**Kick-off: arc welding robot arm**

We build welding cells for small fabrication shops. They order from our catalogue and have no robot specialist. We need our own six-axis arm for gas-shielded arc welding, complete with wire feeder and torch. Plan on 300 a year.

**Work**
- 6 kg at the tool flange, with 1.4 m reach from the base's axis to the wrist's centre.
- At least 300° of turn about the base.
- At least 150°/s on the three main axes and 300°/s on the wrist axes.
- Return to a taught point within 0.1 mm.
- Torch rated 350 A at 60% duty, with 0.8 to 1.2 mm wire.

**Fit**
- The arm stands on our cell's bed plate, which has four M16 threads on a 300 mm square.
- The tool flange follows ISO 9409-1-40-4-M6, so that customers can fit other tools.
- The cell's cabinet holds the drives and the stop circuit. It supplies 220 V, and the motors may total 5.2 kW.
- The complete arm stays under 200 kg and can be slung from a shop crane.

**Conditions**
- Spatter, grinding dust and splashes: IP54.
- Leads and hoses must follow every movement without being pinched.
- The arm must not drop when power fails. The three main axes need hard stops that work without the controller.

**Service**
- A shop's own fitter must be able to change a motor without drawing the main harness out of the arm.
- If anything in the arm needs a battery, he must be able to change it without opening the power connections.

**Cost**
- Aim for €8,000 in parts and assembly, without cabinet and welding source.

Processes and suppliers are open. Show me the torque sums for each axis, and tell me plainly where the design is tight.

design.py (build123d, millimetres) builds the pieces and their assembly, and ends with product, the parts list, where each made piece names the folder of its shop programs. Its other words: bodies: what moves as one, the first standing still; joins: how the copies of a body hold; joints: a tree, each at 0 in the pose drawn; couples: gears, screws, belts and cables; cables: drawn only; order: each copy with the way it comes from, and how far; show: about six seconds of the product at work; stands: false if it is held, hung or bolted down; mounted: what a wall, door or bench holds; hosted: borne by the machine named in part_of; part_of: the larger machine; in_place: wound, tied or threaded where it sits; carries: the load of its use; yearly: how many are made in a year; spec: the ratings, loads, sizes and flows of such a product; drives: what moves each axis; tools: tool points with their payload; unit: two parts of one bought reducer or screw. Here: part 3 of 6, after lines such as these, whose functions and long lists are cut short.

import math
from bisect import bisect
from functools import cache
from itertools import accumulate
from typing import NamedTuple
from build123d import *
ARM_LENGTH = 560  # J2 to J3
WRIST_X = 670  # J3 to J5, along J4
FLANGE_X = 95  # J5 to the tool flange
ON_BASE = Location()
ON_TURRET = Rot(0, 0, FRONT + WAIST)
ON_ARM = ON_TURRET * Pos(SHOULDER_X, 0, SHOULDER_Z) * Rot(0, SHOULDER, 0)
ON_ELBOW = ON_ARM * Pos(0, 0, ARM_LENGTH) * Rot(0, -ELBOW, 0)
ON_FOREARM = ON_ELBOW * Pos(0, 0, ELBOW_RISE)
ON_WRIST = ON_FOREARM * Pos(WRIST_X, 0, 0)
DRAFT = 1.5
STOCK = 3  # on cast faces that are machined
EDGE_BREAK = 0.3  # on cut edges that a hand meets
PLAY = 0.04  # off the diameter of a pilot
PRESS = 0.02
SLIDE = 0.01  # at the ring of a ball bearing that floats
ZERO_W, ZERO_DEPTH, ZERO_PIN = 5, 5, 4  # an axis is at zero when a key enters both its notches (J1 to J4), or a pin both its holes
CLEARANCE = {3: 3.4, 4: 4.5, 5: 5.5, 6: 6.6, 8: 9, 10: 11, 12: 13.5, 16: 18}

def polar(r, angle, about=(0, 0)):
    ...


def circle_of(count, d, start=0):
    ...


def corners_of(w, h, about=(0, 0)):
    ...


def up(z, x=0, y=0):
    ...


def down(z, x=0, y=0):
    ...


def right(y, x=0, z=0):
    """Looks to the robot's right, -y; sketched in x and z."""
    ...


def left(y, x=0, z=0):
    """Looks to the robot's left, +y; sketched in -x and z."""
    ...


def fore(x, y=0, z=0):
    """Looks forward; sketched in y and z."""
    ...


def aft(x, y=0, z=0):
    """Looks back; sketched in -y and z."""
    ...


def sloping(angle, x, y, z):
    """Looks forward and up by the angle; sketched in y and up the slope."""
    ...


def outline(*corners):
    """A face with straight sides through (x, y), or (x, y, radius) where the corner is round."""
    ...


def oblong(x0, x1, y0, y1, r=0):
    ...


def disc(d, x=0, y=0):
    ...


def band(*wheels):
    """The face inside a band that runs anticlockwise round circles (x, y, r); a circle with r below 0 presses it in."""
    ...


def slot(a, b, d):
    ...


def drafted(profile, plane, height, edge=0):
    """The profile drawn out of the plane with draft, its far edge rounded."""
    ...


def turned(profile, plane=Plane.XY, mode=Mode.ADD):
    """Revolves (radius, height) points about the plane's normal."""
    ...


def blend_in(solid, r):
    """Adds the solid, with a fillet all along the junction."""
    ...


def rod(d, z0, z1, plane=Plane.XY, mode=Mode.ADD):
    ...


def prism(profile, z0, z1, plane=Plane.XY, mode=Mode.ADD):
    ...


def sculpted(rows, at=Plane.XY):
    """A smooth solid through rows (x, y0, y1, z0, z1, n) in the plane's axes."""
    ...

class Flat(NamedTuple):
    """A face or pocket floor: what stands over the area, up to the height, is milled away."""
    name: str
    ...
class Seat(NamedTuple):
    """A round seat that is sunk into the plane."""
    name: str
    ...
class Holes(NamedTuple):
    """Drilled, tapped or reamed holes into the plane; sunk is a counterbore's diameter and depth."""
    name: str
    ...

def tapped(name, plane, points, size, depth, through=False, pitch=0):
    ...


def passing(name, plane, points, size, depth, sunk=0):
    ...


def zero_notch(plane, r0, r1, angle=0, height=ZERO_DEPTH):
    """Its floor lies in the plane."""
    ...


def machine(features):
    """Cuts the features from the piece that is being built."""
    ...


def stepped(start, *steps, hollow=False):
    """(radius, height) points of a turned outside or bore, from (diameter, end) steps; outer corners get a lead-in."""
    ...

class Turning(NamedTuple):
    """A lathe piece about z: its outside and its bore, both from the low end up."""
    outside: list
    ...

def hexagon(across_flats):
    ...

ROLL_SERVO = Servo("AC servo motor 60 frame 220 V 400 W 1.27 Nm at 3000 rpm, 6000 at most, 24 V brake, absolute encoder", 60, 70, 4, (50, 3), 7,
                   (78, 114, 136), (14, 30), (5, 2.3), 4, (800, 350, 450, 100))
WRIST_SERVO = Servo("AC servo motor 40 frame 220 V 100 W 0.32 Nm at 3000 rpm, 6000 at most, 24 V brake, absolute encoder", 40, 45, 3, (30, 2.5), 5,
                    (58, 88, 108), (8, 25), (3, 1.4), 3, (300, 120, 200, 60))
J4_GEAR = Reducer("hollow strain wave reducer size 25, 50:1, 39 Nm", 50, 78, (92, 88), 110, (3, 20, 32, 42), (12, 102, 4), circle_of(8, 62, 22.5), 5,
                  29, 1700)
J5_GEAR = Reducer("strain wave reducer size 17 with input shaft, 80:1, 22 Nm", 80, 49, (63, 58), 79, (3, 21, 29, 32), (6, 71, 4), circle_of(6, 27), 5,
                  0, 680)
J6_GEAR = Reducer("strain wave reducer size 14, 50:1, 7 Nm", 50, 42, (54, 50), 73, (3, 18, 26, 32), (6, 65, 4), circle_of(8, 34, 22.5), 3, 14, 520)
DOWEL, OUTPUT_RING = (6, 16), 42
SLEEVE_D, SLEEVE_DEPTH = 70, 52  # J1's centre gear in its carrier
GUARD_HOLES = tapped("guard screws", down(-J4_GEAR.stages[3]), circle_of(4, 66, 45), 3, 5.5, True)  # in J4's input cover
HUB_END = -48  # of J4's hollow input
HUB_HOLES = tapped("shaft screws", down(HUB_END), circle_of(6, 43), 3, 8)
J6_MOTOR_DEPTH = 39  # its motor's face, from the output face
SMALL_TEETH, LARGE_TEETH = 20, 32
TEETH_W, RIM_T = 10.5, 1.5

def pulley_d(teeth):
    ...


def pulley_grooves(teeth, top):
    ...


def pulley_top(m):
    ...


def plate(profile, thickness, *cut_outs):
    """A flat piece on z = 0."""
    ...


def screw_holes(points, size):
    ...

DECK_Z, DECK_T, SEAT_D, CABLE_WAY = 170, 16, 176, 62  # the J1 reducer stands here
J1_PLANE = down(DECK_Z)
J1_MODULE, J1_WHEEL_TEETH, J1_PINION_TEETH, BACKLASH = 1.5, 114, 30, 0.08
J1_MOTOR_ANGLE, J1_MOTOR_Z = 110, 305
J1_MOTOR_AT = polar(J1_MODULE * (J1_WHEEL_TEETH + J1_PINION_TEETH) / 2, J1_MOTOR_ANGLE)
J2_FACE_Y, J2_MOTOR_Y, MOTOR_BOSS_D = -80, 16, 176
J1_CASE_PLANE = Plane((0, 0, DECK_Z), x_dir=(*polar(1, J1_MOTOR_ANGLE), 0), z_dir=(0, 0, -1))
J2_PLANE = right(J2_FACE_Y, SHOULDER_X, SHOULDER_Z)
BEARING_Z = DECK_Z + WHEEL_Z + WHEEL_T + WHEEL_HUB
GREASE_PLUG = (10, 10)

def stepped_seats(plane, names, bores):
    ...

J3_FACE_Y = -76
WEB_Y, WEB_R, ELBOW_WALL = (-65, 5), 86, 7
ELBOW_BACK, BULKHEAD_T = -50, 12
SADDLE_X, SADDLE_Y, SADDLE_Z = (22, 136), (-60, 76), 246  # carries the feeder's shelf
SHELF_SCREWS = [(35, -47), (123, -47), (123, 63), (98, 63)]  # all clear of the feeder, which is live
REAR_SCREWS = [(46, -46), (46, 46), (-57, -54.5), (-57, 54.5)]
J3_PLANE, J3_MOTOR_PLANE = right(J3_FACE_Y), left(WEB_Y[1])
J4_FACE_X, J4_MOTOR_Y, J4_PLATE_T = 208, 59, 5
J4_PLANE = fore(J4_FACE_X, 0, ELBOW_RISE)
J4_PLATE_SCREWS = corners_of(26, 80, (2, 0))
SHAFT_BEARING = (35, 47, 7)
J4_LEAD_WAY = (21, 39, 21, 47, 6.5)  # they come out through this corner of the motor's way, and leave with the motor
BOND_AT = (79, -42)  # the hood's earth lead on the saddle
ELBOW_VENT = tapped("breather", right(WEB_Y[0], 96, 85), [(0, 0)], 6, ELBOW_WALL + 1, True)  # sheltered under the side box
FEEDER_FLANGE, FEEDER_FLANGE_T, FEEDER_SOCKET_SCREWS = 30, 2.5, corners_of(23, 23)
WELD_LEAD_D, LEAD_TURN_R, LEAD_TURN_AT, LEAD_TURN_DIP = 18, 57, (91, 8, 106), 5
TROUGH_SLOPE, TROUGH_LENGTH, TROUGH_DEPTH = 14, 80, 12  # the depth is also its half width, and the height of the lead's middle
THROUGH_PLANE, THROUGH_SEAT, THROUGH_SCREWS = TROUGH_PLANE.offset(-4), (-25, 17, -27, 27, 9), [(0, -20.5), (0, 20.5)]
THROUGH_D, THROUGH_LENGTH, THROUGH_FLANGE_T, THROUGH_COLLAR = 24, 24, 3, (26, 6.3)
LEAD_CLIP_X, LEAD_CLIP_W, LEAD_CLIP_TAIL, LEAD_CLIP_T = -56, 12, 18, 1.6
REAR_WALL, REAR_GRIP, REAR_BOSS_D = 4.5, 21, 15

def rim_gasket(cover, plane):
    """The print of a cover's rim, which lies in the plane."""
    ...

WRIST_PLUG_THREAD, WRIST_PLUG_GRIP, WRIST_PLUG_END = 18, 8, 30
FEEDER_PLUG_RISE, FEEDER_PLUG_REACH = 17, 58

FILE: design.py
def make_feeder_socket():
    half = FEEDER_FLANGE / 2
    with BuildPart() as p:
        prism(oblong(-half, half, -half, half, 3.5) - screw_holes(FEEDER_SOCKET_SCREWS, 3), 0, FEEDER_FLANGE_T)
        rod(17.8, -9, 0)
        rod(WRIST_PLUG_THREAD, 0, 4 + WRIST_PLUG_GRIP)
    return p.part


def make_feeder_plug():
    """An angle plug; its lead leaves along -x."""
    r, face, top = WRIST_PLUG_THREAD / 2, 4 + WRIST_PLUG_GRIP, FEEDER_PLUG_RISE + 11.5
    with BuildPart() as p:
        turned([(0, 4), (11.5, 4), (11.5, top, 6), (0, top)])
        turned([(0, 0), (10.5, 0), (10.5, 40), (7.5, FEEDER_PLUG_REACH), (0, FEEDER_PLUG_REACH)], aft(0, 0, FEEDER_PLUG_RISE))
        rod(2 * r, 0, face, mode=Mode.SUBTRACT)
    return p.part


THROUGH_HOLE, CRIMP_DEPTH = tapped("lug screw", up(THROUGH_COLLAR[1]), [(0, 0)], 8, 11), 9
WELD_LUG_T, WELD_LUG_REACH, WELD_LUG_D, WELD_LUG_W = 4, 46, 19, 25
LUG_AXIS = aft(0, 0, WELD_LUG_D / 2 + 0.2)

def make_feed_through():
    """A copper core in a moulded body; the harness's lead ends in its barrel, below z = 0."""
    with BuildPart() as p:
        prism(band((*THROUGH_SCREWS[0], 5), (0, 0, 15), (*THROUGH_SCREWS[1], 5), (0, 0, 15)) - screw_holes(THROUGH_SCREWS, 4), 0, THROUGH_FLANGE_T)
        turned([(0, -THROUGH_LENGTH), *stepped(-THROUGH_LENGTH, (THROUGH_D - 0.2, 1), THROUGH_COLLAR), (0, THROUGH_COLLAR[1])])
        rod(WELD_LEAD_D, -THROUGH_LENGTH, CRIMP_DEPTH - THROUGH_LENGTH, mode=Mode.SUBTRACT)
        machine([THROUGH_HOLE])
    return p.part


@cache
def make_welding_lug():
    """Its cable leaves along -x."""
    half = WELD_LUG_W / 2
    with BuildPart() as p:
        prism(outline((-20, -half, 3), (half, -half, 12), (half, half, 12), (-20, half, 3)) - disc(8.4), 0, WELD_LUG_T)
        rod(WELD_LUG_D, 15, WELD_LUG_REACH, LUG_AXIS)
    return p.part


def make_lug_boot():
    """Drawn from the lug's seat. It grips the feed-through's collar and the lug's barrel, and covers all bare copper."""
    half, lip, top = WELD_LUG_W / 2 + 2.5, THROUGH_FLANGE_T + 0.2 - THROUGH_COLLAR[1], WELD_LUG_D + 2.5
    shape = lambda wall: outline((wall - 23, wall - half, 6 - wall), (half - wall, wall - half, 14.5 - wall), (half - wall, half - wall, 14.5 - wall),
                                 (wall - 23, half - wall, 6 - wall))
    with BuildPart() as p:
        prism(shape(0), lip, top)
        fillet(p.faces().sort_by(Axis.Z)[-1].edges(), 3)
        prism(shape(2), -0.2, top - 2, mode=Mode.SUBTRACT)
        rod(THROUGH_COLLAR[0] - 0.5, lip, 0, mode=Mode.SUBTRACT)
        rod(WELD_LUG_D - 0.6, 15, WELD_LUG_REACH, LUG_AXIS, Mode.SUBTRACT)
    return p.part


def make_lead_clip():
    """A P-clip round the lead, which runs along x; its tail lies on z = 0."""
    with BuildPart() as p:
        prism(slot((0, 0), (0, LEAD_CLIP_TAIL), LEAD_CLIP_W) & oblong(-LEAD_CLIP_W, LEAD_CLIP_W, 0, 2 * LEAD_CLIP_TAIL), 0, LEAD_CLIP_T)
        rod(2 * TROUGH_DEPTH - 0.4, -LEAD_CLIP_W / 2 - 1, LEAD_CLIP_W / 2 + 1, fore(0, 0, TROUGH_DEPTH))
        rod(WELD_LEAD_D, -LEAD_CLIP_W, LEAD_CLIP_W, fore(0, 0, TROUGH_DEPTH), Mode.SUBTRACT)
        prism(screw_holes([(0, LEAD_CLIP_TAIL)], 5), 0, LEAD_CLIP_T, mode=Mode.SUBTRACT)
    return p.part


def make_breather():
    """Its membrane lies under the cap."""
    with BuildPart() as p:
        prism(hexagon(9), 0, 2)
        turned([(1.5, -ELBOW_WALL), (ELBOW_VENT.d / 2, -ELBOW_WALL), (ELBOW_VENT.d / 2, 1), (4, 1), (4, 4, 1), (0, 4), (0, 0), (1.5, 0)])
    return p.part


# J4 drive
J4_PLATE_CORNER, J4_PLATE_ROOM = 18, 3  # round corners and two scallops clear the rear cover's cast wall and bosses, wherever the belt is set


def make_j4_motor_plate():
    with BuildPart() as p:
        x, z = J4_LEAD_WAY[0] + 2, ROLL_SERVO.frame / 2 + 2
        prism(outline((-31, -46.5, J4_PLATE_CORNER), (33, -46.5, 14), (33, z, 3), (x, z, 4), (x, 46.5, 3), (-31, 46.5, J4_PLATE_CORNER)), 0,
              J4_PLATE_T)
        prism([disc(REAR_BOSS_D + 2 * J4_PLATE_ROOM, u + J4_MOTOR_Y, v) for u, v in REAR_SCREWS[2:]], 0, J4_PLATE_T, mode=Mode.SUBTRACT)
        prism([slot((x - 1.5, y), (x + 1.5, y), CLEARANCE[5]) for x, y in J4_PLATE_SCREWS] + [disc(ROLL_SERVO.pilot[0] + 0.2)], 0, J4_PLATE_T,
              mode=Mode.SUBTRACT)
        machine(motor_plate_holes(ROLL_SERVO, J4_PLATE_T))
    return p.part


def motor_plate_holes(m, thickness):
    return [tapped("motor screws", up(thickness), m.screws, m.screw, thickness, True)]


SHAFT_ROOT = J4_FACE_X + HUB_END  # the shaft runs back from here
SHAFT_LENGTH, SHAFT_FLANGE = SHAFT_ROOT - ELBOW_BACK + ROLL_SERVO.shaft[1], 6
SHAFT_BORE, PULLEY_SEAT = 27, 34
JOURNAL = SHAFT_ROOT - ELBOW_BACK - SHAFT_BEARING[2] - 2
J4_SHAFT = Turning(stepped(-2, (35 - PLAY, 0), (50, SHAFT_FLANGE), (37, JOURNAL), (SHAFT_BEARING[0] + PRESS / 2, JOURNAL + SHAFT_BEARING[2]),
                           (PULLEY_SEAT - PLAY, SHAFT_LENGTH)), stepped(-2, (SHAFT_BORE, SHAFT_LENGTH), hollow=True))
J4_SHAFT_HOLES = [passing("screws", down(0), HUB_HOLES.points, 3, SHAFT_FLANGE)]
KEY_Z = 13  # its middle, behind the elbow's rear face; the set screw bears on it there
KEY_W, KEY_H, KEY_LENGTH, KEY_FLOOR, KEYWAY_TOP = 5, 3, 14, 15.1, 18.3  # DIN 6885-3
J4_PULLEY = Turning(stepped(-2, (39, 7), (46, pulley_top(ROLL_SERVO) - TEETH_W - RIM_T),
                            (pulley_d(LARGE_TEETH) + 4.3, pulley_top(ROLL_SERVO) - TEETH_W), (pulley_d(LARGE_TEETH), pulley_top(ROLL_SERVO))),
                            stepped(-2, (PULLEY_SEAT, pulley_top(ROLL_SERVO)), hollow=True))
J4_PULLEY_HOLES = [tapped("set screw", fore(23.5, 0, KEY_Z), [(0, 0)], 4, 6, True)]


def key_outline(play=0):
    return slot((0, (KEY_W - KEY_LENGTH) / 2), (0, (KEY_LENGTH - KEY_W) / 2), KEY_W - play)


def shaft_keyway():
    return Flat("keyway", fore(KEY_FLOOR, 0, SHAFT_ROOT - ELBOW_BACK + KEY_Z), key_outline(), 2)


def make_j4_key():
    with BuildPart() as p:
        prism(key_outline(PLAY / 2), 0, KEY_H)
    return p.part


def make_j4_shaft():
    with BuildPart() as p:
        turned(J4_SHAFT.profile)
        machine([*J4_SHAFT_HOLES, shaft_keyway()])
    return p.part


# A standing tube and its bell shut the shaft and the screws of its flange off from the leads. They are drawn from the reducer's input cover,
# and the tube's free end lies in the mouth of the bearing's bore
SHAFT_GUARD_D, SHAFT_GUARD_WALL, BELL_FLANGE, BELL_FLOOR, BELL_TOP = 45, 2, 3, 18, 29
BELL_X, GUARD_PRESS = J4_FACE_X - J4_GEAR.stages[3], 0.07
SHAFT_GUARD_END, SHAFT_GUARD_SEAT = BELL_X - ELBOW_BACK - BULKHEAD_T + 2, SHAFT_GUARD_D - 0.6
GUARD_BELL = Turning(stepped(0, (75, BELL_FLANGE), (58, BELL_FLOOR + 2), (SHAFT_GUARD_D + 5, BELL_TOP)),
                     stepped(0, (53, BELL_FLOOR - 1), (SHAFT_GUARD_SEAT, BELL_TOP), hollow=True))
GUARD_BELL_HOLES = [passing("screws", down(0), GUARD_HOLES.points, 3, BELL_FLANGE)]
SHAFT_GUARD = Turning(stepped(BELL_FLOOR - 1, (SHAFT_GUARD_SEAT + GUARD_PRESS, BELL_TOP), (SHAFT_GUARD_D, SHAFT_GUARD_END)),
                      stepped(BELL_FLOOR - 1, (SHAFT_GUARD_D - 2 * SHAFT_GUARD_WALL, SHAFT_GUARD_END), hollow=True))


def make_guard_bell():
    with BuildPart() as p:
        turned(GUARD_BELL.profile)
        machine(GUARD_BELL_HOLES)
    return p.part


def make_shaft_guard():
    with BuildPart() as p:
        turned(SHAFT_GUARD.profile)
    return p.part


def make_j4_pulley():
    with BuildPart() as p:
        turned(J4_PULLEY.profile)
        prism(oblong(0, KEYWAY_TOP, -KEY_W / 2, KEY_W / 2), -2, pulley_top(ROLL_SERVO), mode=Mode.SUBTRACT)
        pulley_grooves(LARGE_TEETH, pulley_top(ROLL_SERVO))
        machine(J4_PULLEY_HOLES)
    return p.part


COLLAR_D, COLLAR_X = 148, (224, 250)  # its rear face, and the seat of its screws
COLLAR_SCREWS, COLLAR_SPIGOT, COLLAR_DOWEL = circle_of(8, 125, 22.5), 90, (0, 54)
J4_FLANGE_T, GUARD_SEAT, GUARD_END = COLLAR_X[0] - J4_FACE_X, 24.2, -82
J4_FLANGE = Turning(stepped(-2, (136, J4_FLANGE_T - 4.5), (COLLAR_D - 2, J4_FLANGE_T), (COLLAR_SPIGOT - PLAY, J4_FLANGE_T + 4)),
                    stepped(-2, (J4_GEAR.output, 0), (GUARD_SEAT, J4_FLANGE_T + 4), hollow=True))
J4_FLANGE_HOLES = [passing("output screws", up(J4_FLANGE_T + 4), J4_GEAR.output_screws, 5, J4_FLANGE_T + 4, 9),
                   tapped("forearm screws", up(J4_FLANGE_T), COLLAR_SCREWS, 6, J4_FLANGE_T + 2, True),
                   Holes("dowel", up(J4_FLANGE_T), [COLLAR_DOWEL], DOWEL[0] - PRESS, 9, "ream"),
                   zero_notch(up(J4_FLANGE_T - ZERO_DEPTH), 70, 80, 180)]
GUARD_TUBE = Turning(stepped(GUARD_END - J4_FACE_X, (25, 0), (GUARD_SEAT + GUARD_PRESS, J4_FLANGE_T + 4)),
                     stepped(GUARD_END - J4_FACE_X, (21, J4_FLANGE_T + 4), hollow=True))


def make_j4_flange():
    with BuildPart() as p:
        turned(J4_FLANGE.profile)
        machine(J4_FLANGE_HOLES)
    return p.part


def make_guard_tube():
    with BuildPart() as p:
        turned(GUARD_TUBE.profile)
    return p.part


# ================================================================ forearm
FOREARM_H, FOREARM_W, PAD_X = 102, 132, 347  # PAD_X: centre of the covers' rear ends
FOREARM_NECK = [(266, -55, 55, -55, 55, 2), (295, -55, 55, -54, 54, 2.2), (330, -56, 56, -52, 52, 3), (375, -58, 58, -49, 49, 5)]
FORK_W, FORK_X = 88, 530
COVER_H, CROWN_X, CROWN_H, COVER_WALL, COVER_GRIP = 27, (330, 686), 68, 4, 4  # each screw's whole seat lies below the bevel
COVER_SCREWS = [(PAD_X - 45, 0), (446, -45), (446, 45), (547, -45), (547, 45), (WRIST_X + 45, 0)]
J5_FACE_Y, J5_MOTOR_X, J5_MOTOR_Y, J5_PLATE_T = -33, 430, -58, 4
J5_PLANE = left(J5_FACE_Y, WRIST_X)
J5_MOTOR_PLANE, J5_PLATE_SCREWS = right(J5_MOTOR_Y, J5_MOTOR_X), corners_of(36, 60)
TRUNNION_PLANE, TRUNNION_SCREWS, TRUNNION_PILOT = left(FOREARM_W / 2 - 8, WRIST_X), circle_of(4, 53, 45), 44
POCKET_DEPTH, JUNCTION_SIZE, JUNCTION_SCREWS = 14, (36, 44, 26), [(0, -27), (0, 27)]  # the cheeks' pockets, and the block in the left one
JUNCTION_PLANE = left(FOREARM_W / 2 - POCKET_DEPTH, 586)
J5_ZERO, ZERO_PLUG = (-37, 0), (5, 5)  # the zero pin's hole under the left cover, and the set screw that shuts it
ZERO_PAD_X, ZERO_PAD_Y, ZERO_PAD_W, ZERO_PAD_HOLES = 287, -70, 18, [(270, 0), (281, 0)]  # the rib on the neck that takes J4's zero plate
SCALLOP_D, SCALLOP_W, SCALLOP_AT = 50, 20, 81.5  # the cutter that clears each collar screw, and its distance from the axis


def side_profile():
    return slot((PAD_X, 0), (WRIST_X, 0), FOREARM_H)


@cache
def forearm_skin():
    x0, x1 = COLLAR_X
    gap = oblong(FORK_X, WRIST_X + 90, -FORK_W / 2, FORK_W / 2, 26)
    with BuildPart() as neck:
        turned([(0, x0 - STOCK), (COLLAR_D / 2, x0 - STOCK), (COLLAR_D / 2, x1 + 4, 4), (52, x1 + 20), (0, x1 + 20)], fore(0))
        blend_in(sculpted(FOREARM_NECK), 10)
    with BuildPart() as p:
        prism(side_profile(), -FOREARM_W / 2 - STOCK, FOREARM_W / 2 + STOCK, right(0))
        for plane in (up(0), down(0)):
            extrude(plane * gap, FOREARM_H, taper=-DRAFT, mode=Mode.SUBTRACT)
        blend_in(neck.part, 6)
        rib = outline((x1 - 4, -45), (x1 - 4, ZERO_PAD_Y - 2), (ZERO_PAD_X, ZERO_PAD_Y - 2, 3), (ZERO_PAD_X + 3, -45))
        add([drafted(rib, up(0), ZERO_PAD_W / 2), drafted(rib, up(0), ZERO_PAD_W / 2).mirror(Plane.XY)])
    return p.part


@cache
def forearm_room():
    """The hollow neck, the motor's room and its windows"""
    side = FOREARM_W / 2 + STOCK
    with BuildPart() as p:
        turned([(0, COLLAR_X[0] - STOCK), (30, COLLAR_X[0] - STOCK), (30, 244, 8), (48, 266, 12), (47, 305, 20), (41, 362), (0, 362)], fore(0))
        prism(oblong(-46, 57, -44, 44, 20), 345, FORK_X - 8, fore(0))
        prism(oblong(J5_MOTOR_X - 30, J5_MOTOR_X + 30, -24, 24, 8), 0, side, right(0))
        prism(oblong(384, 506, -33, 33, 16), -side, 0, right(0))
    return p.part


@cache
def forearm_casting():
    with BuildPart() as p:
        add(forearm_skin())
        add(forearm_room(), mode=Mode.SUBTRACT)
    return p.part


def forearm_features():
    side, rear, g = FOREARM_W / 2, aft(COLLAR_X[0]), J5_GEAR
    cheek, mirrored = right(-side, WRIST_X), [(-x, z) for x, z in COVER_SCREWS]
    sunk = side + J5_FACE_Y - g.stages[1]
    return [
        Flat("right side", right(-side), oblong(PAD_X - 58, WRIST_X + 78, -78, 78, 25), STOCK, True),
        *stepped_seats(cheek, ["J5 flange", "J5 reducer"], [(g.flange + 1, sunk), (g.pilot[0], side - FORK_W / 2 + 1)]),
        tapped("J5 case screws", cheek.offset(-sunk), g.case_points, 4, 11, True),
        Flat("motor plate's seat", J5_MOTOR_PLANE, oblong(-36, 36, -38, 38, 7), side + J5_MOTOR_Y),
        tapped("motor plate's screws", J5_MOTOR_PLANE, J5_PLATE_SCREWS, 4, 9),
        Flat("right cheek's pocket", right(POCKET_DEPTH - side), oblong(545, 622, -34, 34, 12), POCKET_DEPTH),
        tapped("right cover's screws", right(-side), COVER_SCREWS, 4, 11),
        Flat("zero plate's pad", right(ZERO_PAD_Y), oblong(COLLAR_X[1] + 2, ZERO_PAD_X + 8, -ZERO_PAD_W, ZERO_PAD_W, 7), STOCK + 2),
        tapped("zero plate's screws", right(ZERO_PAD_Y), ZERO_PAD_HOLES, 3, 6),
        Flat("left side", left(side), oblong(-WRIST_X - 78, 58 - PAD_X, -78, 78, 25), STOCK, True),
        *stepped_seats(left(side, WRIST_X), ["trunnion's flange", "trunnion"],
                       [(63, side - TRUNNION_PLANE.origin.Y), (TRUNNION_PILOT, side - FORK_W / 2 + 1)]),
        tapped("trunnion screws", TRUNNION_PLANE, TRUNNION_SCREWS, 4, 10),
        Holes("zero pin", left(side, WRIST_X), [J5_ZERO], ZERO_PIN, side - FORK_W / 2 + 1, "ream", True),
        tapped("zero hole's plug", left(side, WRIST_X), [J5_ZERO], ZERO_PLUG[0], ZERO_PLUG[1] + 1.5),
        Flat("left cheek's pocket", left(side - POCKET_DEPTH), oblong(-630, -545, -34, 34, 12), POCKET_DEPTH),
        tapped("connector block's screws", JUNCTION_PLANE, JUNCTION_SCREWS, 3, 8, True),
        tapped("left cover's screws", left(side), mirrored, 4, 11),
        Flat("collar's face", rear, disc(COLLAR_D + 56), STOCK, True),
        Seat("J4 flange", rear, COLLAR_SPIGOT, 4.5),
        passing("collar screws", rear, COLLAR_SCREWS, 6, COLLAR_X[1] - COLLAR_X[0] + 16),
        Holes("dowel", rear, [COLLAR_DOWEL], DOWEL[0] + PRESS, 9, "ream"),
    ]


@cache
def make_forearm():
    with BuildPart() as p:
        add(forearm_casting())
        machine(forearm_features())
        for y, z in circle_of(len(COLLAR_SCREWS), 2 * SCALLOP_AT, 22.5):
            rod(SCALLOP_D, 0, SCALLOP_W, fore(COLLAR_X[1], y, z), Mode.SUBTRACT)
    return p.part


def cover_body(wall=0):
    """A side cover on y = 0, rising to -y, or with a wall its inside."""
    r, rim = FOREARM_H / 2 - 1.3 * wall, 3
    foot = lambda grow: oblong(PAD_X - r + wall - grow, WRIST_X + r - 0.5 * wall + grow, -r - grow, r + grow, r - 2 + grow)
    crown = oblong(CROWN_X[0], CROWN_X[1], 0.5 * wall - CROWN_H / 2, CROWN_H / 2 - 0.5 * wall, 26)
    with BuildPart() as p:
        loft([right(STOCK) * foot(0), right(-rim) * foot(-0.2), right(wall - COVER_H) * crown], ruled=True)
        fillet(p.faces().sort_by(Axis.Y)[0].edges(), 4)
    return p.part


@cache
def side_cover_room():
    with BuildPart() as p:
        add(cover_body(COVER_WALL))
        for x, z in COVER_SCREWS:
            extrude(right(STOCK) * disc(13, x, z), COVER_H, taper=-DRAFT, mode=Mode.SUBTRACT)
    return p.part


@cache
def side_cover_casting():
    with BuildPart() as p:
        add(cover_body())
        add(side_cover_room(), mode=Mode.SUBTRACT)
    return p.part


def side_cover_features():
    return [Flat("rim", left(0), oblong(-WRIST_X - 78, 78 - PAD_X, -78, 78, 25), STOCK, True),
            passing("screws", right(-COVER_H), COVER_SCREWS, 4, COVER_H, COVER_H - COVER_GRIP)]


@cache
def make_side_cover():
    with BuildPart() as p:
        add(side_cover_casting())
        machine(side_cover_features())
    return p.part


@cache
def make_side_gasket():
    return rim_gasket(make_side_cover(), right(0))


def make_wrist_connector():
    """The flying leads of J5 and J6 plug in here"""
    long, wide, high = JUNCTION_SIZE
    with BuildPart() as p:
        prism(oblong(-long / 2, long / 2, -wide / 2, wide / 2, 2), 0, high)
        prism(slot(*JUNCTION_SCREWS, 9), 0, 3)
        prism(screw_holes(JUNCTION_SCREWS, 3), 0, 3, mode=Mode.SUBTRACT)
    return p.part


# J5 drive
def make_j5_motor_plate():
    with BuildPart() as p:
        prism(oblong(-31, 31, -37, 37, 7), 0, J5_PLATE_T)
        prism([slot((x - 2, y), (x + 2, y), CLEARANCE[4]) for x, y in J5_PLATE_SCREWS] + [disc(WRIST_SERVO.pilot[0] + 0.2)], 0, J5_PLATE_T,
              mode=Mode.SUBTRACT)
        machine(motor_plate_holes(WRIST_SERVO, J5_PLATE_T))
    return p.part


WRIST_BEARING, WRIST_BEARING_Y, TRUNNION_T = (30, 42, 7), 31, 4
TRUNNION_LINER = (18, 20, 30, 26)  # bore, outside, length, flange; J6's leads twist in it
TRUNNION_TIP = WRIST_BEARING_Y - TRUNNION_PLANE.origin.Y
TRUNNION = Turning(stepped(TRUNNION_TIP, (WRIST_BEARING[0] - SLIDE, TRUNNION_TIP + WRIST_BEARING[2] + 0.5), (33.5, -14),
                           (TRUNNION_PILOT - PLAY, 0), (62, TRUNNION_T)),
                   stepped(TRUNNION_TIP, (TRUNNION_LINER[1], TRUNNION_T), hollow=True))
TRUNNION_HOLES = [passing("screws", up(TRUNNION_T), TRUNNION_SCREWS, 4, TRUNNION_T)]


def make_trunnion():
    with BuildPart() as p:
        turned(TRUNNION.profile)
        machine(TRUNNION_HOLES)
    return p.part


def make_flanged_bush(bore, outside, length, flange):
    """Its flange lies on z = 0."""
    wall = (outside - bore) / 2
    with BuildPart() as p:
        turned([(bore / 2, wall - length), *stepped(wall - length, (outside + PRESS, 0), (flange, wall)), (bore / 2, wall, wall)])
    return p.part


# ================================================================ wrist
WRIST_BODY = [(-100, -24, 24, -24, 24, 3), (-92, -33, 33, -33, 33, 3.2), (-62, -37, 37, -37, 37, 3.6), (-28, -41, 41, -43, 43, 4.5),
              (20, -41, 41, -44, 44, 4.5), (50, -41, 41, -44, 44, 3.4)]
# x, half width, half height, fullness
WRIST_ROOM = [(-92, 18, 18, 3), (-84, 25, 27, 3.2), (-62, 25, 30, 3.6), (-28, 25, 36, 4.5), (16, 25, 37, 4.5), (27, 22, 30, 3.4)]
WRIST_FACE, WRIST_W, MOTOR_ROOM_D = 47, 82, 55
J6_FACE_X = 84
J6_PLANE = fore(J6_FACE_X)
J6_MOTOR_X = J6_FACE_X - J6_MOTOR_DEPTH
J5_SCREW_SEAT = left(J5_FACE_Y + 6)
CAP_D, CAP_FOOT, CAP_FOOT_R = 84, 5, 28  # the wrist cap's foot is square with round corners, which its fluted screws hold down
CAP_SCREWS = circle_of(4, CAP_D, 45)
LEAD_WAY, LEAD_CLAMP_PLANE, LEAD_CLAMP_T = 38, right(WRIST_BEARING_Y - 1), 4  # J6's leads are gripped behind the bearing


@cache
def wrist_skin():
    tail = WRIST_BODY[0][0] + 1.5
    with BuildPart() as p:
        add(sculpted(WRIST_BODY))
        prism(outline((tail - 1, 0), (tail + 1, 50), (tail - 9, 50), (tail - 9, -50), (tail + 1, -50)), -50, 50, right(0), Mode.SUBTRACT)
    return p.part


@cache
def wrist_room():
    """The J6 motor's room"""
    with BuildPart() as p:
        add(sculpted([(x, -half, half, -high, high, n) for x, half, high, n in WRIST_ROOM]))
        prism(disc(MOTOR_ROOM_D) & oblong(J5_SCREW_SEAT.origin.Y + STOCK, 40, -40, 40), -58, WRIST_FACE + STOCK, fore(0))
        rod(32, 0, WRIST_W / 2 + 1, left(0))
    return p.part


@cache
def wrist_casting():
    with BuildPart() as p:
        add(wrist_skin())
        add(wrist_room(), mode=Mode.SUBTRACT)
    return p.part


def wrist_features():
    side = WRIST_W / 2 + 0.3
    near, far, front, g = right(-side), left(side), fore(WRIST_FACE), J5_GEAR
    deep = side + J5_FACE_Y
    return [
        *stepped_seats(near, ["J5 case's room", "J5 output"], [(g.pilot[0] + 2, deep - 2.5), (g.output, deep)]),
        passing("J5 output screws", right(J5_FACE_Y), g.output_screws, 5, 10),
        *stepped_seats(far, ["bearing", "way to the J5 screws"],
                       [(WRIST_BEARING[1] - PRESS, side - WRIST_BEARING_Y), (LEAD_WAY, side - J5_SCREW_SEAT.origin.Y)]),
        Holes("zero pin", far, [J5_ZERO], ZERO_PIN, 6, "ream"),
        Flat("front", front, disc(150), STOCK, True),
        Seat("J6 motor plate", front, J6_GEAR.flange, WRIST_FACE - J6_MOTOR_X),
        tapped("J6 case screws", fore(J6_MOTOR_X), J6_GEAR.case_points, 4, 12),
        tapped("cap screws", front, CAP_SCREWS, 3, 9),
    ]


@cache
def make_wrist_body():
    with BuildPart() as p:
        add(wrist_casting())
        machine(wrist_features())
    return p.part


def make_lead_clamp():
    return plate(disc(LEAD_WAY + 0.6), LEAD_CLAMP_T, disc(6, -4, -1), slot((-12, 6.6), (-4, 5.8), 5))


# These three are drawn from J6's output face
J6_PLATE = Turning(stepped(-J6_MOTOR_DEPTH, (J6_GEAR.flange - PLAY, -J6_GEAR.stages[2])),
                   stepped(-J6_MOTOR_DEPTH, (WRIST_SERVO.pilot[0], -J6_GEAR.stages[3] - 0.5), (J6_GEAR.pilot[1], -J6_GEAR.stages[2]),
                           hollow=True))
J6_PLATE_HOLES = [passing("case screws", down(-J6_MOTOR_DEPTH), J6_GEAR.case_points, 4, J6_MOTOR_DEPTH - J6_GEAR.stages[2]),
                  tapped("motor screws", down(-J6_MOTOR_DEPTH), WRIST_SERVO.screws, 3, J6_MOTOR_DEPTH - J6_GEAR.stages[3] - 0.5, True)]
# The cap is only a cover: it stands on its foot, and clears the reducer's flange and the heads of the screws that clamp it
CAP_Z, CAP_CEILING, J6_ZERO = (WRIST_FACE - J6_FACE_X, -3), 5 - J6_GEAR.stages[1], (30.5, 0)
CAP_FOOT_Z = CAP_Z[0] + CAP_FOOT
WRIST_CAP = Turning([*stepped(CAP_Z[0], (CAP_D + 13, CAP_FOOT_Z)), (CAP_D / 2, CAP_FOOT_Z), (CAP_D / 2, CAP_CEILING - 3),
                     (CAP_D / 2 - 4.5, CAP_Z[1] - 1), (CAP_D / 2 - 5.5, CAP_Z[1])],
                    stepped(CAP_Z[0], (J6_GEAR.flange + 0.3, CAP_CEILING), (J6_GEAR.pilot[0] + 0.1, CAP_Z[1]), hollow=True))
CAP_FOOT_OUTLINE = oblong(-CAP_D / 2 - 0.5, CAP_D / 2 + 0.5, -CAP_D / 2 - 0.5, CAP_D / 2 + 0.5, CAP_FOOT_R)
WRIST_CAP_HOLES = [*(Flat("flute", up(CAP_FOOT_Z), Rot(0, 0, a) * oblong(CAP_D / 2 - 3.5, CAP_D / 2 + 9, -4.5, 4.5, 4.3), CAP_Z[1] - CAP_FOOT_Z)
                     for a in range(45, 360, 90)),
                   passing("foot screws", up(CAP_FOOT_Z), CAP_SCREWS, 3, CAP_FOOT), Holes("zero pin", up(CAP_Z[1]), [J6_ZERO], ZERO_PIN, 5, "ream")]
TOOL_FACE, TOOL_SCREWS, TOOL_DOWEL, TOOL_PILOT = FLANGE_X - J6_FACE_X, circle_of(4, 40, 45), (0, 20), 25  # ISO 9409-1-40-4-M6
TOOL_RECESS = TOOL_FACE - 5  # the floor of the pilot; J6 is greased through a plug in it
TOOL_FLANGE = Turning(stepped(-2, (68, 6), (50 - PLAY, TOOL_FACE)),
                      stepped(-2, (J6_GEAR.output, 0), (8, TOOL_RECESS), (TOOL_PILOT, TOOL_FACE), hollow=True))
TOOL_FLANGE_HOLES = [passing("output screws", up(TOOL_FACE), J6_GEAR.output_screws, 3, TOOL_FACE, 5),
                     tapped("tool screws", up(TOOL_FACE), TOOL_SCREWS, 6, TOOL_FACE + 2, True),
                     tapped("grease plug", up(TOOL_RECESS), [(0, 0)], GREASE_PLUG[0], TOOL_RECESS, True),
                     Holes("dowel", up(TOOL_FACE), [TOOL_DOWEL], DOWEL[0] - PRESS, 7, "ream"),
                     Holes("zero pin", up(6), [J6_ZERO], ZERO_PIN, 8.5, "ream", True)]


def make_j6_motor_plate():
    with BuildPart() as p:
        turned(J6_PLATE.profile)
        machine(J6_PLATE_HOLES)
    return p.part


def make_wrist_cap():
    with BuildPart() as p:
        turned(WRIST_CAP.profile)
        prism(CAP_FOOT_OUTLINE, *CAP_Z, mode=Mode.INTERSECT)
        machine(WRIST_CAP_HOLES)
    return p.part


def make_tool_flange():
    with BuildPart() as p:
        turned(TOOL_FLANGE.profile)
        machine(TOOL_FLANGE_HOLES)
    return p.part


# ================================================================ torch and its bracket
ADAPTOR_D, ADAPTOR_T, ADAPTOR_SPIGOT, EAR_W, EAR_TOP = 70, 26, 4, 28, 68
EAR_SCREWS, EAR_GRIP = [(0, 46), (0, 59)], 19
EAR_DOWELS, EAR_DOWEL = [(-7.5, 52.5), (7.5, 52.5)], (4, 12)
TORCH_DIP, NECK_BEND = 22, 35
ON_TORCH = Pos(164, 0, 171) * Rot(0, TORCH_DIP, 0)  # from the tool flange: x runs along the torch's body, from the middle of its clamp
CRANK_T, HOLDER_T, HOLDER_W, CLAMP_D, CLAMP_GAP, CAP_TOP = 24, 28, 42, 24, 1, 17
TORCH_FLAT = -9.5  # the flat on the torch's shank lies on the holder's floor, and sets the way that the neck points
SPACER_Z, SPACER_D, SPACER_GAP = -62, 18, 28
SPACER_SUNK, SPACER_FLATS, LOCK_WALL = 8, 14, 8  # each end has two flats, sits in a pocket, and is locked by a screw through this wall
CRANK_FACE, HOLDER_FOOT = -HOLDER_T / 2 - SPACER_GAP, SPACER_Z - SPACER_FLATS / 2 - LOCK_WALL
SPACER_ROOM = 0.1  # all round each end; the lock screw presses the far flat against the pocket's wall
SPACER_POCKET = oblong(-SPACER_D / 2 - SPACER_ROOM, SPACER_D / 2 + SPACER_ROOM, -SPACER_FLATS / 2, SPACER_FLATS / 2, 3.3)
CLAMP_SCREWS = corners_of(16, 32)


def adaptor_outline():
    r, half, blend = ADAPTOR_D / 2, EAR_W / 2, 9
    z = math.sqrt((r + blend) ** 2 - (half + blend) ** 2)
    return band((0, 0, r), (half + blend, z, -blend), (half - 4, EAR_TOP - 4, 4), (4 - half, EAR_TOP - 4, 4), (-half - blend, z, -blend))


def adaptor_holes():
    return [passing("flange screws", up(ADAPTOR_T), TOOL_SCREWS, 6, ADAPTOR_T, 10),
            passing("crank screws", down(0), [(x, -y) for x, y in EAR_SCREWS], 5, ADAPTOR_T, ADAPTOR_T - EAR_GRIP),
            Holes("dowel", down(0), [(TOOL_DOWEL[0], -TOOL_DOWEL[1])], DOWEL[0] + PRESS, 11, "ream"),
            Holes("crank dowels", up(ADAPTOR_T), EAR_DOWELS, EAR_DOWEL[0] - PRESS, EAR_DOWEL[1] / 2 + 1, "ream")]


def make_torch_adaptor():
    """On the tool flange's face, z = 0."""
    with BuildPart() as p:
        prism(adaptor_outline(), 0, ADAPTOR_T)
        turned([(0, -ADAPTOR_SPIGOT), *stepped(-ADAPTOR_SPIGOT, (TOOL_PILOT - PLAY, 2))[:3], (0, 1.5)])
        machine(adaptor_holes())
    return p.part


def at_torch(x, z):
    p = (ON_TORCH * Pos(x, 0, z)).position
    return p.X, p.Z


def crank_outline():
    top = SPACER_FLATS / 2 + LOCK_WALL
    head = [at_torch(CRANK_FACE + x, SPACER_Z + z) for x, z in ((-6, -21), (0, -12), (0, top), (-24, top))]
    return outline((ADAPTOR_T, 38), (50, 38, 8), (*head[0], 8), (*head[1], 2), (*head[2], 1), (*head[3], 8), (42, EAR_TOP + 4, 10),
                   (ADAPTOR_T, EAR_TOP))


CRANK_HEAD = sloping(-TORCH_DIP, at_torch(CRANK_FACE, SPACER_Z)[0], 0, at_torch(CRANK_FACE, SPACER_Z)[1])
CRANK_LOCK = sloping(90 - TORCH_DIP, at_torch(CRANK_FACE - SPACER_SUNK / 2, SPACER_Z + SPACER_FLATS / 2 + LOCK_WALL)[0], 0,
                     at_torch(CRANK_FACE - SPACER_SUNK / 2, SPACER_Z + SPACER_FLATS / 2 + LOCK_WALL)[1])
CRANK_HOLES = [Flat("spacer's pocket", CRANK_HEAD.offset(-SPACER_SUNK), SPACER_POCKET, SPACER_SUNK),
               tapped("holder screw", CRANK_HEAD.offset(-SPACER_SUNK), [(0, 0)], 8, 19, True),
               tapped("adaptor screws", aft(ADAPTOR_T), EAR_SCREWS, 5, 13),
               Holes("dowels", aft(ADAPTOR_T), EAR_DOWELS, EAR_DOWEL[0] + PRESS, EAR_DOWEL[1] / 2 + 1, "ream")]
CRANK_LOCK_HOLE = tapped("lock screw", CRANK_LOCK, [(0, 0)], 4, LOCK_WALL, True)


def make_torch_crank():
    with BuildPart() as p:
        prism(crank_outline(), -CRANK_T / 2, CRANK_T / 2, right(0))
        machine([*CRANK_HOLES, CRANK_LOCK_HOLE])
    return p.part


SPACER_LENGTH = SPACER_GAP + 2 * SPACER_SUNK
SPACER = Turning(stepped(0, (SPACER_D, SPACER_LENGTH)), stepped(0, (8.5, SPACER_LENGTH), hollow=True))


def spacer_tenon():
    half = SPACER_FLATS / 2 - SPACER_ROOM
    return oblong(-SPACER_D / 2 - 1, SPACER_D / 2 + 1, -half, half, 1)


def make_torch_spacer():
    with BuildPart() as p:
        turned(SPACER.profile)
        for end in (up(SPACER_LENGTH), down(0)):
            prism(disc(2 * SPACER_D) - spacer_tenon(), -SPACER_SUNK - 0.3, 0, end, Mode.SUBTRACT)
    return p.part


def holder_outline():
    r = (CLAMP_D + PLAY) / 2
    return oblong(-HOLDER_W / 2, HOLDER_W / 2, HOLDER_FOOT, -CLAMP_GAP, 2) - oblong(-r, r, TORCH_FLAT, r, 4.5)


def cap_outline():
    return oblong(-HOLDER_W / 2, HOLDER_W / 2, CLAMP_GAP, CAP_TOP, 2) - disc(CLAMP_D)


HOLDER_GRIP, HOLDER_LOCK = HOLDER_T - 10, right(HOLDER_FOOT, 0, (SPACER_SUNK - HOLDER_T) / 2)
HEAD_LOCK = right(HOLDER_FOOT, 0, HOLDER_GRIP - HOLDER_T / 2 + 5)  # a set screw here locks the head of the holder's screw
HOLDER_HOLES = [passing("holder screw", up(HOLDER_T / 2), [(0, SPACER_Z)], 8, HOLDER_T, HOLDER_T - HOLDER_GRIP),
                Flat("spacer's pocket", down(SPACER_SUNK - HOLDER_T / 2, 0, SPACER_Z), SPACER_POCKET, SPACER_SUNK),
                tapped("clamp screws", left(-CLAMP_GAP), [(y, x) for x, y in CLAMP_SCREWS], 4, 14),
                tapped("lock screw", HOLDER_LOCK, [(0, 0)], 4, LOCK_WALL, True),
                tapped("head's set screw", HEAD_LOCK, [(0, 0)], 4, LOCK_WALL, True)]

CLAMP_CAP_HOLES = [passing("screws", left(CAP_TOP), [(y, x) for x, y in CLAMP_SCREWS], 4, CAP_TOP - CLAMP_GAP)]


def make_torch_holder():
    """z runs along the torch, as in its cap."""
    with BuildPart() as p:
        prism(holder_outline(), -HOLDER_T / 2, HOLDER_T / 2)
        machine(HOLDER_HOLES)
    return p.part


def make_clamp_cap():
    with BuildPart() as p:
        prism(cap_outline(), -HOLDER_T / 2, HOLDER_T / 2)
        machine(CLAMP_CAP_HOLES)
    return p.part


HANDLE_END, NUT_START, NUT_END, BEND_X, BEND_R, NECK_D, TORCH_BORE = -84, 17, 35, 93, 70, 14, 6
SLEEVE_AT, NOZZLE_AT, NOZZLE_END, TIP_END, WIRE_TIP = 42, 64, 146, 144, 160  # along the neck's second leg
LEG_PLANE = sloping(-NECK_BEND, BEND_X, 0, 0)


def make_torch_body():
    with BuildPart() as p:
        loft([fore(x) * oblong(-w, w, low, high, 7)
              for x, w, low, high in ((HANDLE_END, 13, -14, 14), (-68, 15, -22, 16), (-HOLDER_T / 2 - 0.2, 14, -19, 15))], ruled=True)
        prism(disc(CLAMP_D) & oblong(-CLAMP_D, CLAMP_D, TORCH_FLAT, CLAMP_D), -HOLDER_T, NUT_START, fore(0))
        rod(TORCH_BORE, HANDLE_END, HOLDER_T, fore(0), Mode.SUBTRACT)
    return p.part


def make_neck_nut():
    with BuildPart() as p:
        turned([(NECK_D / 2, NUT_START), (13, NUT_START), (13, NUT_END - 3), (10, NUT_END), (NECK_D / 2, NUT_END)], fore(0))
        prism(hexagon(26.5) - disc(NECK_D), NUT_START + 2, NUT_END - 7, fore(0))
        rod(6, 9, 16, Plane((NUT_START + 6.5, 0, 0), z_dir=(0, *polar(1, 150))), Mode.SUBTRACT)  # over its sunk set screw
    return p.part


def make_swan_neck():
    end = polar(NOZZLE_AT + 40, -NECK_BEND, (BEND_X, 0))
    with BuildPart() as p:
        with BuildLine(right(0)):
            FilletPolyline((NUT_START, 0), (BEND_X, 0), end, radius=BEND_R)
        with BuildSketch(fore(NUT_START)):
            Circle(NECK_D / 2)
            Circle(TORCH_BORE / 2, mode=Mode.SUBTRACT)
        sweep()
    return p.part


def make_neck_ring(z0, z1):
    with BuildPart() as p:
        turned([(NECK_D / 2, z0), *stepped(z0, (23, z1)), (NECK_D / 2, z1)], LEG_PLANE)
    return p.part


def make_nozzle_holder():
    """It has two holes for a pin spanner."""
    with BuildPart() as p:
        add(make_neck_ring(SLEEVE_AT + 10, NOZZLE_AT))
        for side in (right, left):
            rod(4, 9, 12, side(0, *polar(NOZZLE_AT - 6, -NECK_BEND, (BEND_X, 0))), Mode.SUBTRACT)
    return p.part


def make_gas_nozzle():
    with BuildPart() as p:
        turned([(NECK_D / 2, NOZZLE_AT), (11, NOZZLE_AT), (11, NOZZLE_END - 22), (9.5, NOZZLE_END), (8, NOZZLE_END), (9, NOZZLE_END - 22),
                (9, NOZZLE_AT + 20), (NECK_D / 2, NOZZLE_AT + 20)], LEG_PLANE)
    return p.part


def make_contact_tip():
    z = NOZZLE_AT + 40
    with BuildPart() as p:
        turned([(0.7, z + 8), (3, z + 8), (3, z), (6, z), (6, z + 12), (4, z + 14), (4, TIP_END - 5), (2.5, TIP_END), (0.7, TIP_END)], LEG_PLANE)
        with Locations(LEG_PLANE.offset(z + 4).location * Rot(90, 0, 0)):
            Cylinder(1.5, 14, mode=Mode.SUBTRACT)
    return p.part


# ================================================================ wire feeder, on the elbow
SHELF_T, SHELF_SUNK, HOOD_T = 12, (13, 5.5), 1.5
HOOD_X, HOOD_Y, HOOD_Z = (-75, 166), (-76, 164), (SADDLE_Z, 492)
SHELF_TOP, SHELF_MID = SADDLE_Z + SHELF_T, SADDLE_Z + SHELF_T / 2
HOOD_SIDE_SCREWS, HOOD_REAR_SCREWS = [(x, SHELF_MID) for x in (-50, 30, 138)], [(-y, SHELF_MID) for y in (-30, 130)]
WIRE_Y, WIRE_Z, ROLL_X, ROLL_D = 30, 349, 6, 40
FEEDER_X, FEEDER_SCREWS = (-46, 124), [(-50, 2), (6, 2), (66, 87), (-50, 87)]  # none stands over the saddle
TERMINALS_AT, TERMINALS_SIZE, TERMINAL_SCREWS = (-8, -56), (36, 20, 20), [(-24, 0), (24, 0)]
VALVE_AT, VALVE_SCREWS = (146, -28), [(0, -17), (0, 17)]
BUTTON_AT, BUTTON_HOLE, HOOD_STUD = (53, 322), 22.5, (134, 302)
HOOD_WAYS = [(-WIRE_Y, WIRE_Z, 22), (28, 296, 44)]  # in the rear, for the liner and for the hoses
SOCKET_END, EURO_END, GUARD_R, GUARD_SWEEP, GUARD_FINS = 168, 338, 210, 41, 17


def shelf_outline():
    return oblong(HOOD_X[0] + HOOD_T, HOOD_X[1], HOOD_Y[0] + HOOD_T, HOOD_Y[1] - 2, 4)


def shelf_holes():
    top = up(SHELF_TOP)
    return [passing("saddle screws", top, SHELF_SCREWS, 6, SHELF_T)._replace(sunk=SHELF_SUNK),
            Seat("way to the bonding screw", up(SHELF_TOP, *BOND_AT), 28, SHELF_T, 0),
            tapped("terminal screws", up(SHELF_TOP, *TERMINALS_AT), TERMINAL_SCREWS, 4, SHELF_T, True),
            tapped("feeder screws", top, FEEDER_SCREWS, 6, SHELF_T, True),
            tapped("valve screws", up(SHELF_TOP, *VALVE_AT), VALVE_SCREWS, 4, SHELF_T, True),
            tapped("hood screws", right(HOOD_Y[0] + HOOD_T), HOOD_SIDE_SCREWS, 5, 14),
            tapped("hood screws", aft(HOOD_X[0] + HOOD_T), HOOD_REAR_SCREWS, 5, 14)]


def make_shelf():
    with BuildPart() as p:
        prism(shelf_outline(), SADDLE_Z, SHELF_TOP)
        machine(shelf_holes())
    return p.part


HOOD_R, HOOD_RELIEF = 2, 5  # inside radius; the flanges stop this far short of their corner
HOOD_CORNER_R = 4  # on the free corners
CORNER_SIZE = (24, 30, 24)  # the block that ties the roof to the back
CORNER_AT = (HOOD_X[0] + HOOD_T + CORNER_SIZE[0] / 2, HOOD_Y[1] - 21, HOOD_Z[1] - HOOD_T - CORNER_SIZE[2] / 2)
ROOF_SCREW, BACK_SCREW = (CORNER_AT[0], CORNER_AT[1] - 7), (-CORNER_AT[1] - 7, CORNER_AT[2])
CORNER_OUTLINE = oblong(-CORNER_SIZE[0] / 2, CORNER_SIZE[0] / 2, -CORNER_SIZE[1] / 2, CORNER_SIZE[1] / 2, 2)
CORNER_HOLES = [tapped("roof screw", up(CORNER_SIZE[2] / 2), [(0, ROOF_SCREW[1] - CORNER_AT[1])], 5, 11),
                tapped("back screw", aft(-CORNER_SIZE[0] / 2), [(BACK_SCREW[0] + CORNER_AT[1], 0)], 5, 11)]


def make_hood_corner():
    with BuildPart() as p:
        prism(CORNER_OUTLINE, -CORNER_SIZE[2] / 2, CORNER_SIZE[2] / 2)
        machine(CORNER_HOLES)
    return p.part


def make_hood():
    (x0, x1), (y0, y1), (z0, z1), t, r = HOOD_X, HOOD_Y, HOOD_Z, HOOD_T, HOOD_R
    reach = r + t + 1
    with BuildPart() as p:
        prism(outline((x0 + reach, z0), (x1, z0), (x1, z1 - reach), (x0 + HOOD_RELIEF, z1 - reach), (x0 + HOOD_RELIEF, z1 - HOOD_RELIEF),
                      (x0 + reach, z1 - HOOD_RELIEF)), -y0 - t, -y0, right(0))
        prism(outline((y0, z1 - reach), (y0 + t, z1 - reach), (y0 + t, z1 - t, r), (y1, z1 - t), (y1, z1), (y0, z1, r + t)), x0 + HOOD_RELIEF, x1,
              fore(0))
        prism(outline((x0 + reach, y0), (x0 + reach, y0 + t), (x0 + t, y0 + t, r), (x0 + t, y1), (x0, y1), (x0, y0, r + t)), z0, z1 - HOOD_RELIEF)
        fillet([p.edges().sort_by_distance(corner)[0] for corner in ((x1, y0 + t / 2, z0), (x1, y1, z1 - t / 2), (x0 + t / 2, y1, z0))],
               HOOD_CORNER_R)
        across = lambda e: abs(e.length - t) < 0.001
        rim = p.faces().filter_by(lambda f: any(across(e) for e in f.edges()))
        chamfer(rim.edges().filter_by(across, reverse=True), EDGE_BREAK)  # brushed on
        prism(screw_holes([ROOF_SCREW], 5), -t, 0, up(z1), Mode.SUBTRACT)
        prism([*screw_holes([*HOOD_SIDE_SCREWS, HOOD_STUD], 5), disc(BUTTON_HOLE, *BUTTON_AT)], -t, 0, right(y0), Mode.SUBTRACT)
        prism([*screw_holes([*HOOD_REAR_SCREWS, BACK_SCREW], 5), *(disc(d, x, z) for x, z, d in HOOD_WAYS)], -t, 0, aft(x0), Mode.SUBTRACT)
    return p.part


def make_grommet(d):
    r = d / 2
    with BuildPart() as p:
        turned([(r - 3, -HOOD_T - 2, 1), (r + 1.5, -HOOD_T - 2, 1), (r + 1.5, -HOOD_T), (r, -HOOD_T), (r, 0), (r + 3, 0), (r + 3, 2.5, 1),
                (r - 3, 2.5, 1)])
    return p.part


def make_inching_button():
    with BuildPart() as p:
        turned([(0, -34), (9, -34), (9, -14), (11, -14), (11, 0), (21, 0), (21, 3), (16, 7), (12, 7), (12, 14), (7, 16), (7, 30, 2), (0, 30)])
    return p.part


ROLL_PLANE = right(WIRE_Y, ROLL_X, WIRE_Z - ROLL_D / 2)
FEEDER_BASE_T, FEEDER_PLATE = 8, (10, 22)  # the upright plate, from the wire
GEAR_MOTOR_HOLES = tapped("frame screws", ROLL_PLANE.offset(-FEEDER_PLATE[1]), [polar(30, a) for a in (200, 270, 340)], 5, 10)
ARM_PIVOT, PRESSURE_ARM_T = (-32, 380), 3.5
PIVOT_HOLE = tapped("pivot screw", right(WIRE_Y + FEEDER_PLATE[0]), [ARM_PIVOT], 5, FEEDER_PLATE[1] - FEEDER_PLATE[0], True)
SOCKET_HOLE = tapped("Euro socket", fore(FEEDER_X[1]), [(WIRE_Y, WIRE_Z)], 12, 14, True, 1)
WELD_HOLE = tapped("welding lug", right(WIRE_Y - 18, FEEDER_X[1] - 17, 320), [(0, 0)], 8, 16)
GAS_NIPPLE = down(WIRE_Z - 24, 144, WIRE_Y)
EURO_THREAD, EURO_GRIP = 33, 12  # the Euro torch connector's nut, M33 x 2


def make_feeder_frame():
    x0, x1 = FEEDER_X
    with BuildPart() as p:
        prism(oblong(x0 - 12, x1 - 46, WIRE_Y - 36, WIRE_Y + 64, 8), SHELF_TOP, SHELF_TOP + FEEDER_BASE_T)
        prism(outline((x0, SHELF_TOP + 4), (70, SHELF_TOP + 4), (x1, 300, 10), (x1, 384, 10), (x0, 396, 14)), -FEEDER_PLATE[1], -FEEDER_PLATE[0],
              right(WIRE_Y))
        prism(oblong(WIRE_Y - 18, WIRE_Y + 12, 306, 374, 6), x1 - 34, x1, fore(0))
        prism(oblong(WIRE_Y - 12, WIRE_Y + 12, WIRE_Z - 12, WIRE_Z + 12, 4), x0, x0 + 20, fore(0))
        rod(12, x0 - 16, x0, fore(0, WIRE_Y, WIRE_Z))
        rod(8, ROLL_X + 24, x1 - 34, fore(0, WIRE_Y, WIRE_Z))
        rod(3, x0 - 16, x1, fore(0, WIRE_Y, WIRE_Z), Mode.SUBTRACT)
        prism([disc(10.06), *screw_holes(GEAR_MOTOR_HOLES.points, 5)], -FEEDER_PLATE[1], 0, ROLL_PLANE, Mode.SUBTRACT)
        machine([PIVOT_HOLE, SOCKET_HOLE, WELD_HOLE])
        prism(screw_holes(FEEDER_SCREWS, 6), SHELF_TOP, SHELF_TOP + FEEDER_BASE_T, mode=Mode.SUBTRACT)
    return p.part


def make_feeder_motor():
    with BuildPart() as p:
        turned([(0, -84), (22, -84, 3), (22, -66), (48, -66, 6), (48, -40), (38, -38), (38, -22), (10, -22), (10, -28.2), (0, -28.2)], ROLL_PLANE)
        machine([GEAR_MOTOR_HOLES])
    return p.part


def make_feed_roll():
    r = ROLL_D / 2
    with BuildPart() as p:
        turned([(0, -28), (9.9, -28), (9.9, -22.1), (5, -22.1), (5, -9.9), (9, -9.9), (9, -6), (r, -6), (r, -0.8), (r - 0.8, 0), (r, 0.8), (r, 6),
                (9, 6), (9, 13, 2), (0, 13)])
    return p.part


def make_pressure_arm():
    """With its idler roll and its tension knob."""
    idler = WIRE_Z + 0.7 + 15
    with BuildPart() as p:
        prism(band((*ARM_PIVOT, 9), (ROLL_X, idler + 4, 12), (108, 386, 8)) - disc(CLEARANCE[5], *ARM_PIVOT), 0, PRESSURE_ARM_T, PIVOT_HOLE.plane)
        rod(30, PRESSURE_ARM_T - FEEDER_PLATE[0], 6, right(WIRE_Y, ROLL_X, idler))
        prism(oblong(92, 122, WIRE_Y - 10, WIRE_Y + 10, 4), 374, 390)
        turned([(0, 390), (6, 390), (6, 404), (12, 404), (12, 434, 4), (0, 434)], up(0, 112, WIRE_Y - 3))
    return p.part


WIRE_PLANE = fore(0, WIRE_Y, WIRE_Z)


def make_euro_socket():
    root = FEEDER_X[1] - SOCKET_HOLE.depth + 2
    with BuildPart() as p:
        turned([(3, root), *stepped(root, (SOCKET_HOLE.d, FEEDER_X[1]), (40, FEEDER_X[1] + 8), (30, SOCKET_END - EURO_GRIP),
                                    (EURO_THREAD, SOCKET_END)), (3, SOCKET_END)], WIRE_PLANE)
        rod(10, -12, 0, GAS_NIPPLE)
        rod(4, -23, 0, GAS_NIPPLE, Mode.SUBTRACT)
    return p.part


def make_feeder_terminals():
    long, wide, high = TERMINALS_SIZE
    with BuildPart() as p:
        prism(oblong(-long / 2, long / 2, -wide / 2, wide / 2, 2), 0, high)
        prism(slot(*TERMINAL_SCREWS, 10), 0, 3)
        prism(screw_holes(TERMINAL_SCREWS, 4), 0, 3, mode=Mode.SUBTRACT)
    return p.part


def make_euro_plug():
    x = SOCKET_END
    with BuildPart() as p:
        turned([(3, x), (EURO_THREAD / 2, x), (EURO_THREAD / 2, x - EURO_GRIP), (22, x - EURO_GRIP, 3), (22, x + 22), (19, x + 24), (21.5, x + 30),
                (21.5, x + 100, 80), (15, EURO_END - 14), (16, EURO_END, 1), (3, EURO_END)], WIRE_PLANE)
        prism([disc(3, *at) for at in circle_of(12, 44.6, 15)], x - 7, x + 19, WIRE_PLANE, Mode.SUBTRACT)  # the nut's grip
        turned([(0, 12), (4, 12), (4, 20.5, 1.5), (0, 20.5)], up(WIRE_Z, EURO_END - 26, WIRE_Y))  # the boss of the shell's screw
    return p.part


def guard_point(angle):
    x, z = polar(GUARD_R, 80 - angle, polar(GUARD_R, 260, (EURO_END - 0.5, WIRE_Z)))
    return x, WIRE_Y, z


def make_cable_guard():
    """The ribbed boot behind the torch's plug."""
    with BuildPart() as p:
        with BuildLine():
            ThreePointArc(*(guard_point(a) for a in (0, GUARD_SWEEP / 2, GUARD_SWEEP)))
        with BuildSketch(sloping(-10, *guard_point(0))):
            Circle(11)
        sweep()
        for k in range(GUARD_FINS):
            angle = 7 + k * (GUARD_SWEEP - 8) / (GUARD_FINS - 1)
            rod(29, -1.2, 1.2, sloping(-10 - angle, *guard_point(angle)))
        add(make_euro_plug(), mode=Mode.SUBTRACT)
    return p.part


def make_gas_valve():
    with BuildPart() as p:
        prism(oblong(-10, 10, -22, 22, 3), 0, 3)
        prism(oblong(-13, 13, -10, 10, 2), 3, 22)
        rod(11, -24, 19, fore(0, 0, 12))
        rod(5, -24, 19, fore(0, 0, 12), Mode.SUBTRACT)
        prism(screw_holes(VALVE_SCREWS, 4), 0, 3, mode=Mode.SUBTRACT)
    return p.part


def make_valve_coil():
    with BuildPart() as p:
        prism(oblong(-13, 17, -11, 11, 4), 22, 40)
        fillet(p.faces().sort_by(Axis.Z)[-1].edges(), 2)
    return p.part


# ================================================================ where the units sit
def on(frame, plane, turn=0):
    return frame * plane.location * Rot(0, 0, turn)


def lifted(place, z):
    return place * Pos(0, 0, z)


def spread(place, points):
    return [place * Pos(x, y) for x, y in points]


WHEEL_TURN = J1_MOTOR_ANGLE + 180 / J1_WHEEL_TEETH  # a gap faces the pinion
J1_CASE, J1_OUT, J1_IN = on(ON_TURRET, J1_CASE_PLANE), on(ON_BASE, J1_PLANE), on(ON_TURRET, J1_PLANE, -WHEEL_TURN)
CENTRE_BEARINGS = [lifted(ON_TURRET, BEARING_Z), lifted(ON_BASE, DECK_Z + SLEEVE_DEPTH)]
J2_CASE, J2_OUT = on(ON_TURRET, J2_PLANE), on(ON_ARM, right(J2_FACE_Y))
J3_CASE, J3_OUT = on(ON_ELBOW, J3_PLANE), on(ON_ARM, right(J3_FACE_Y, 0, ARM_LENGTH))
J4_UNIT, J5_UNIT, J6_UNIT = on(ON_ELBOW, J4_PLANE), on(ON_FOREARM, J5_PLANE), on(ON_WRIST, J6_PLANE)
J1_MOTOR = on(ON_TURRET, down(J1_MOTOR_Z, *J1_MOTOR_AT), 180)
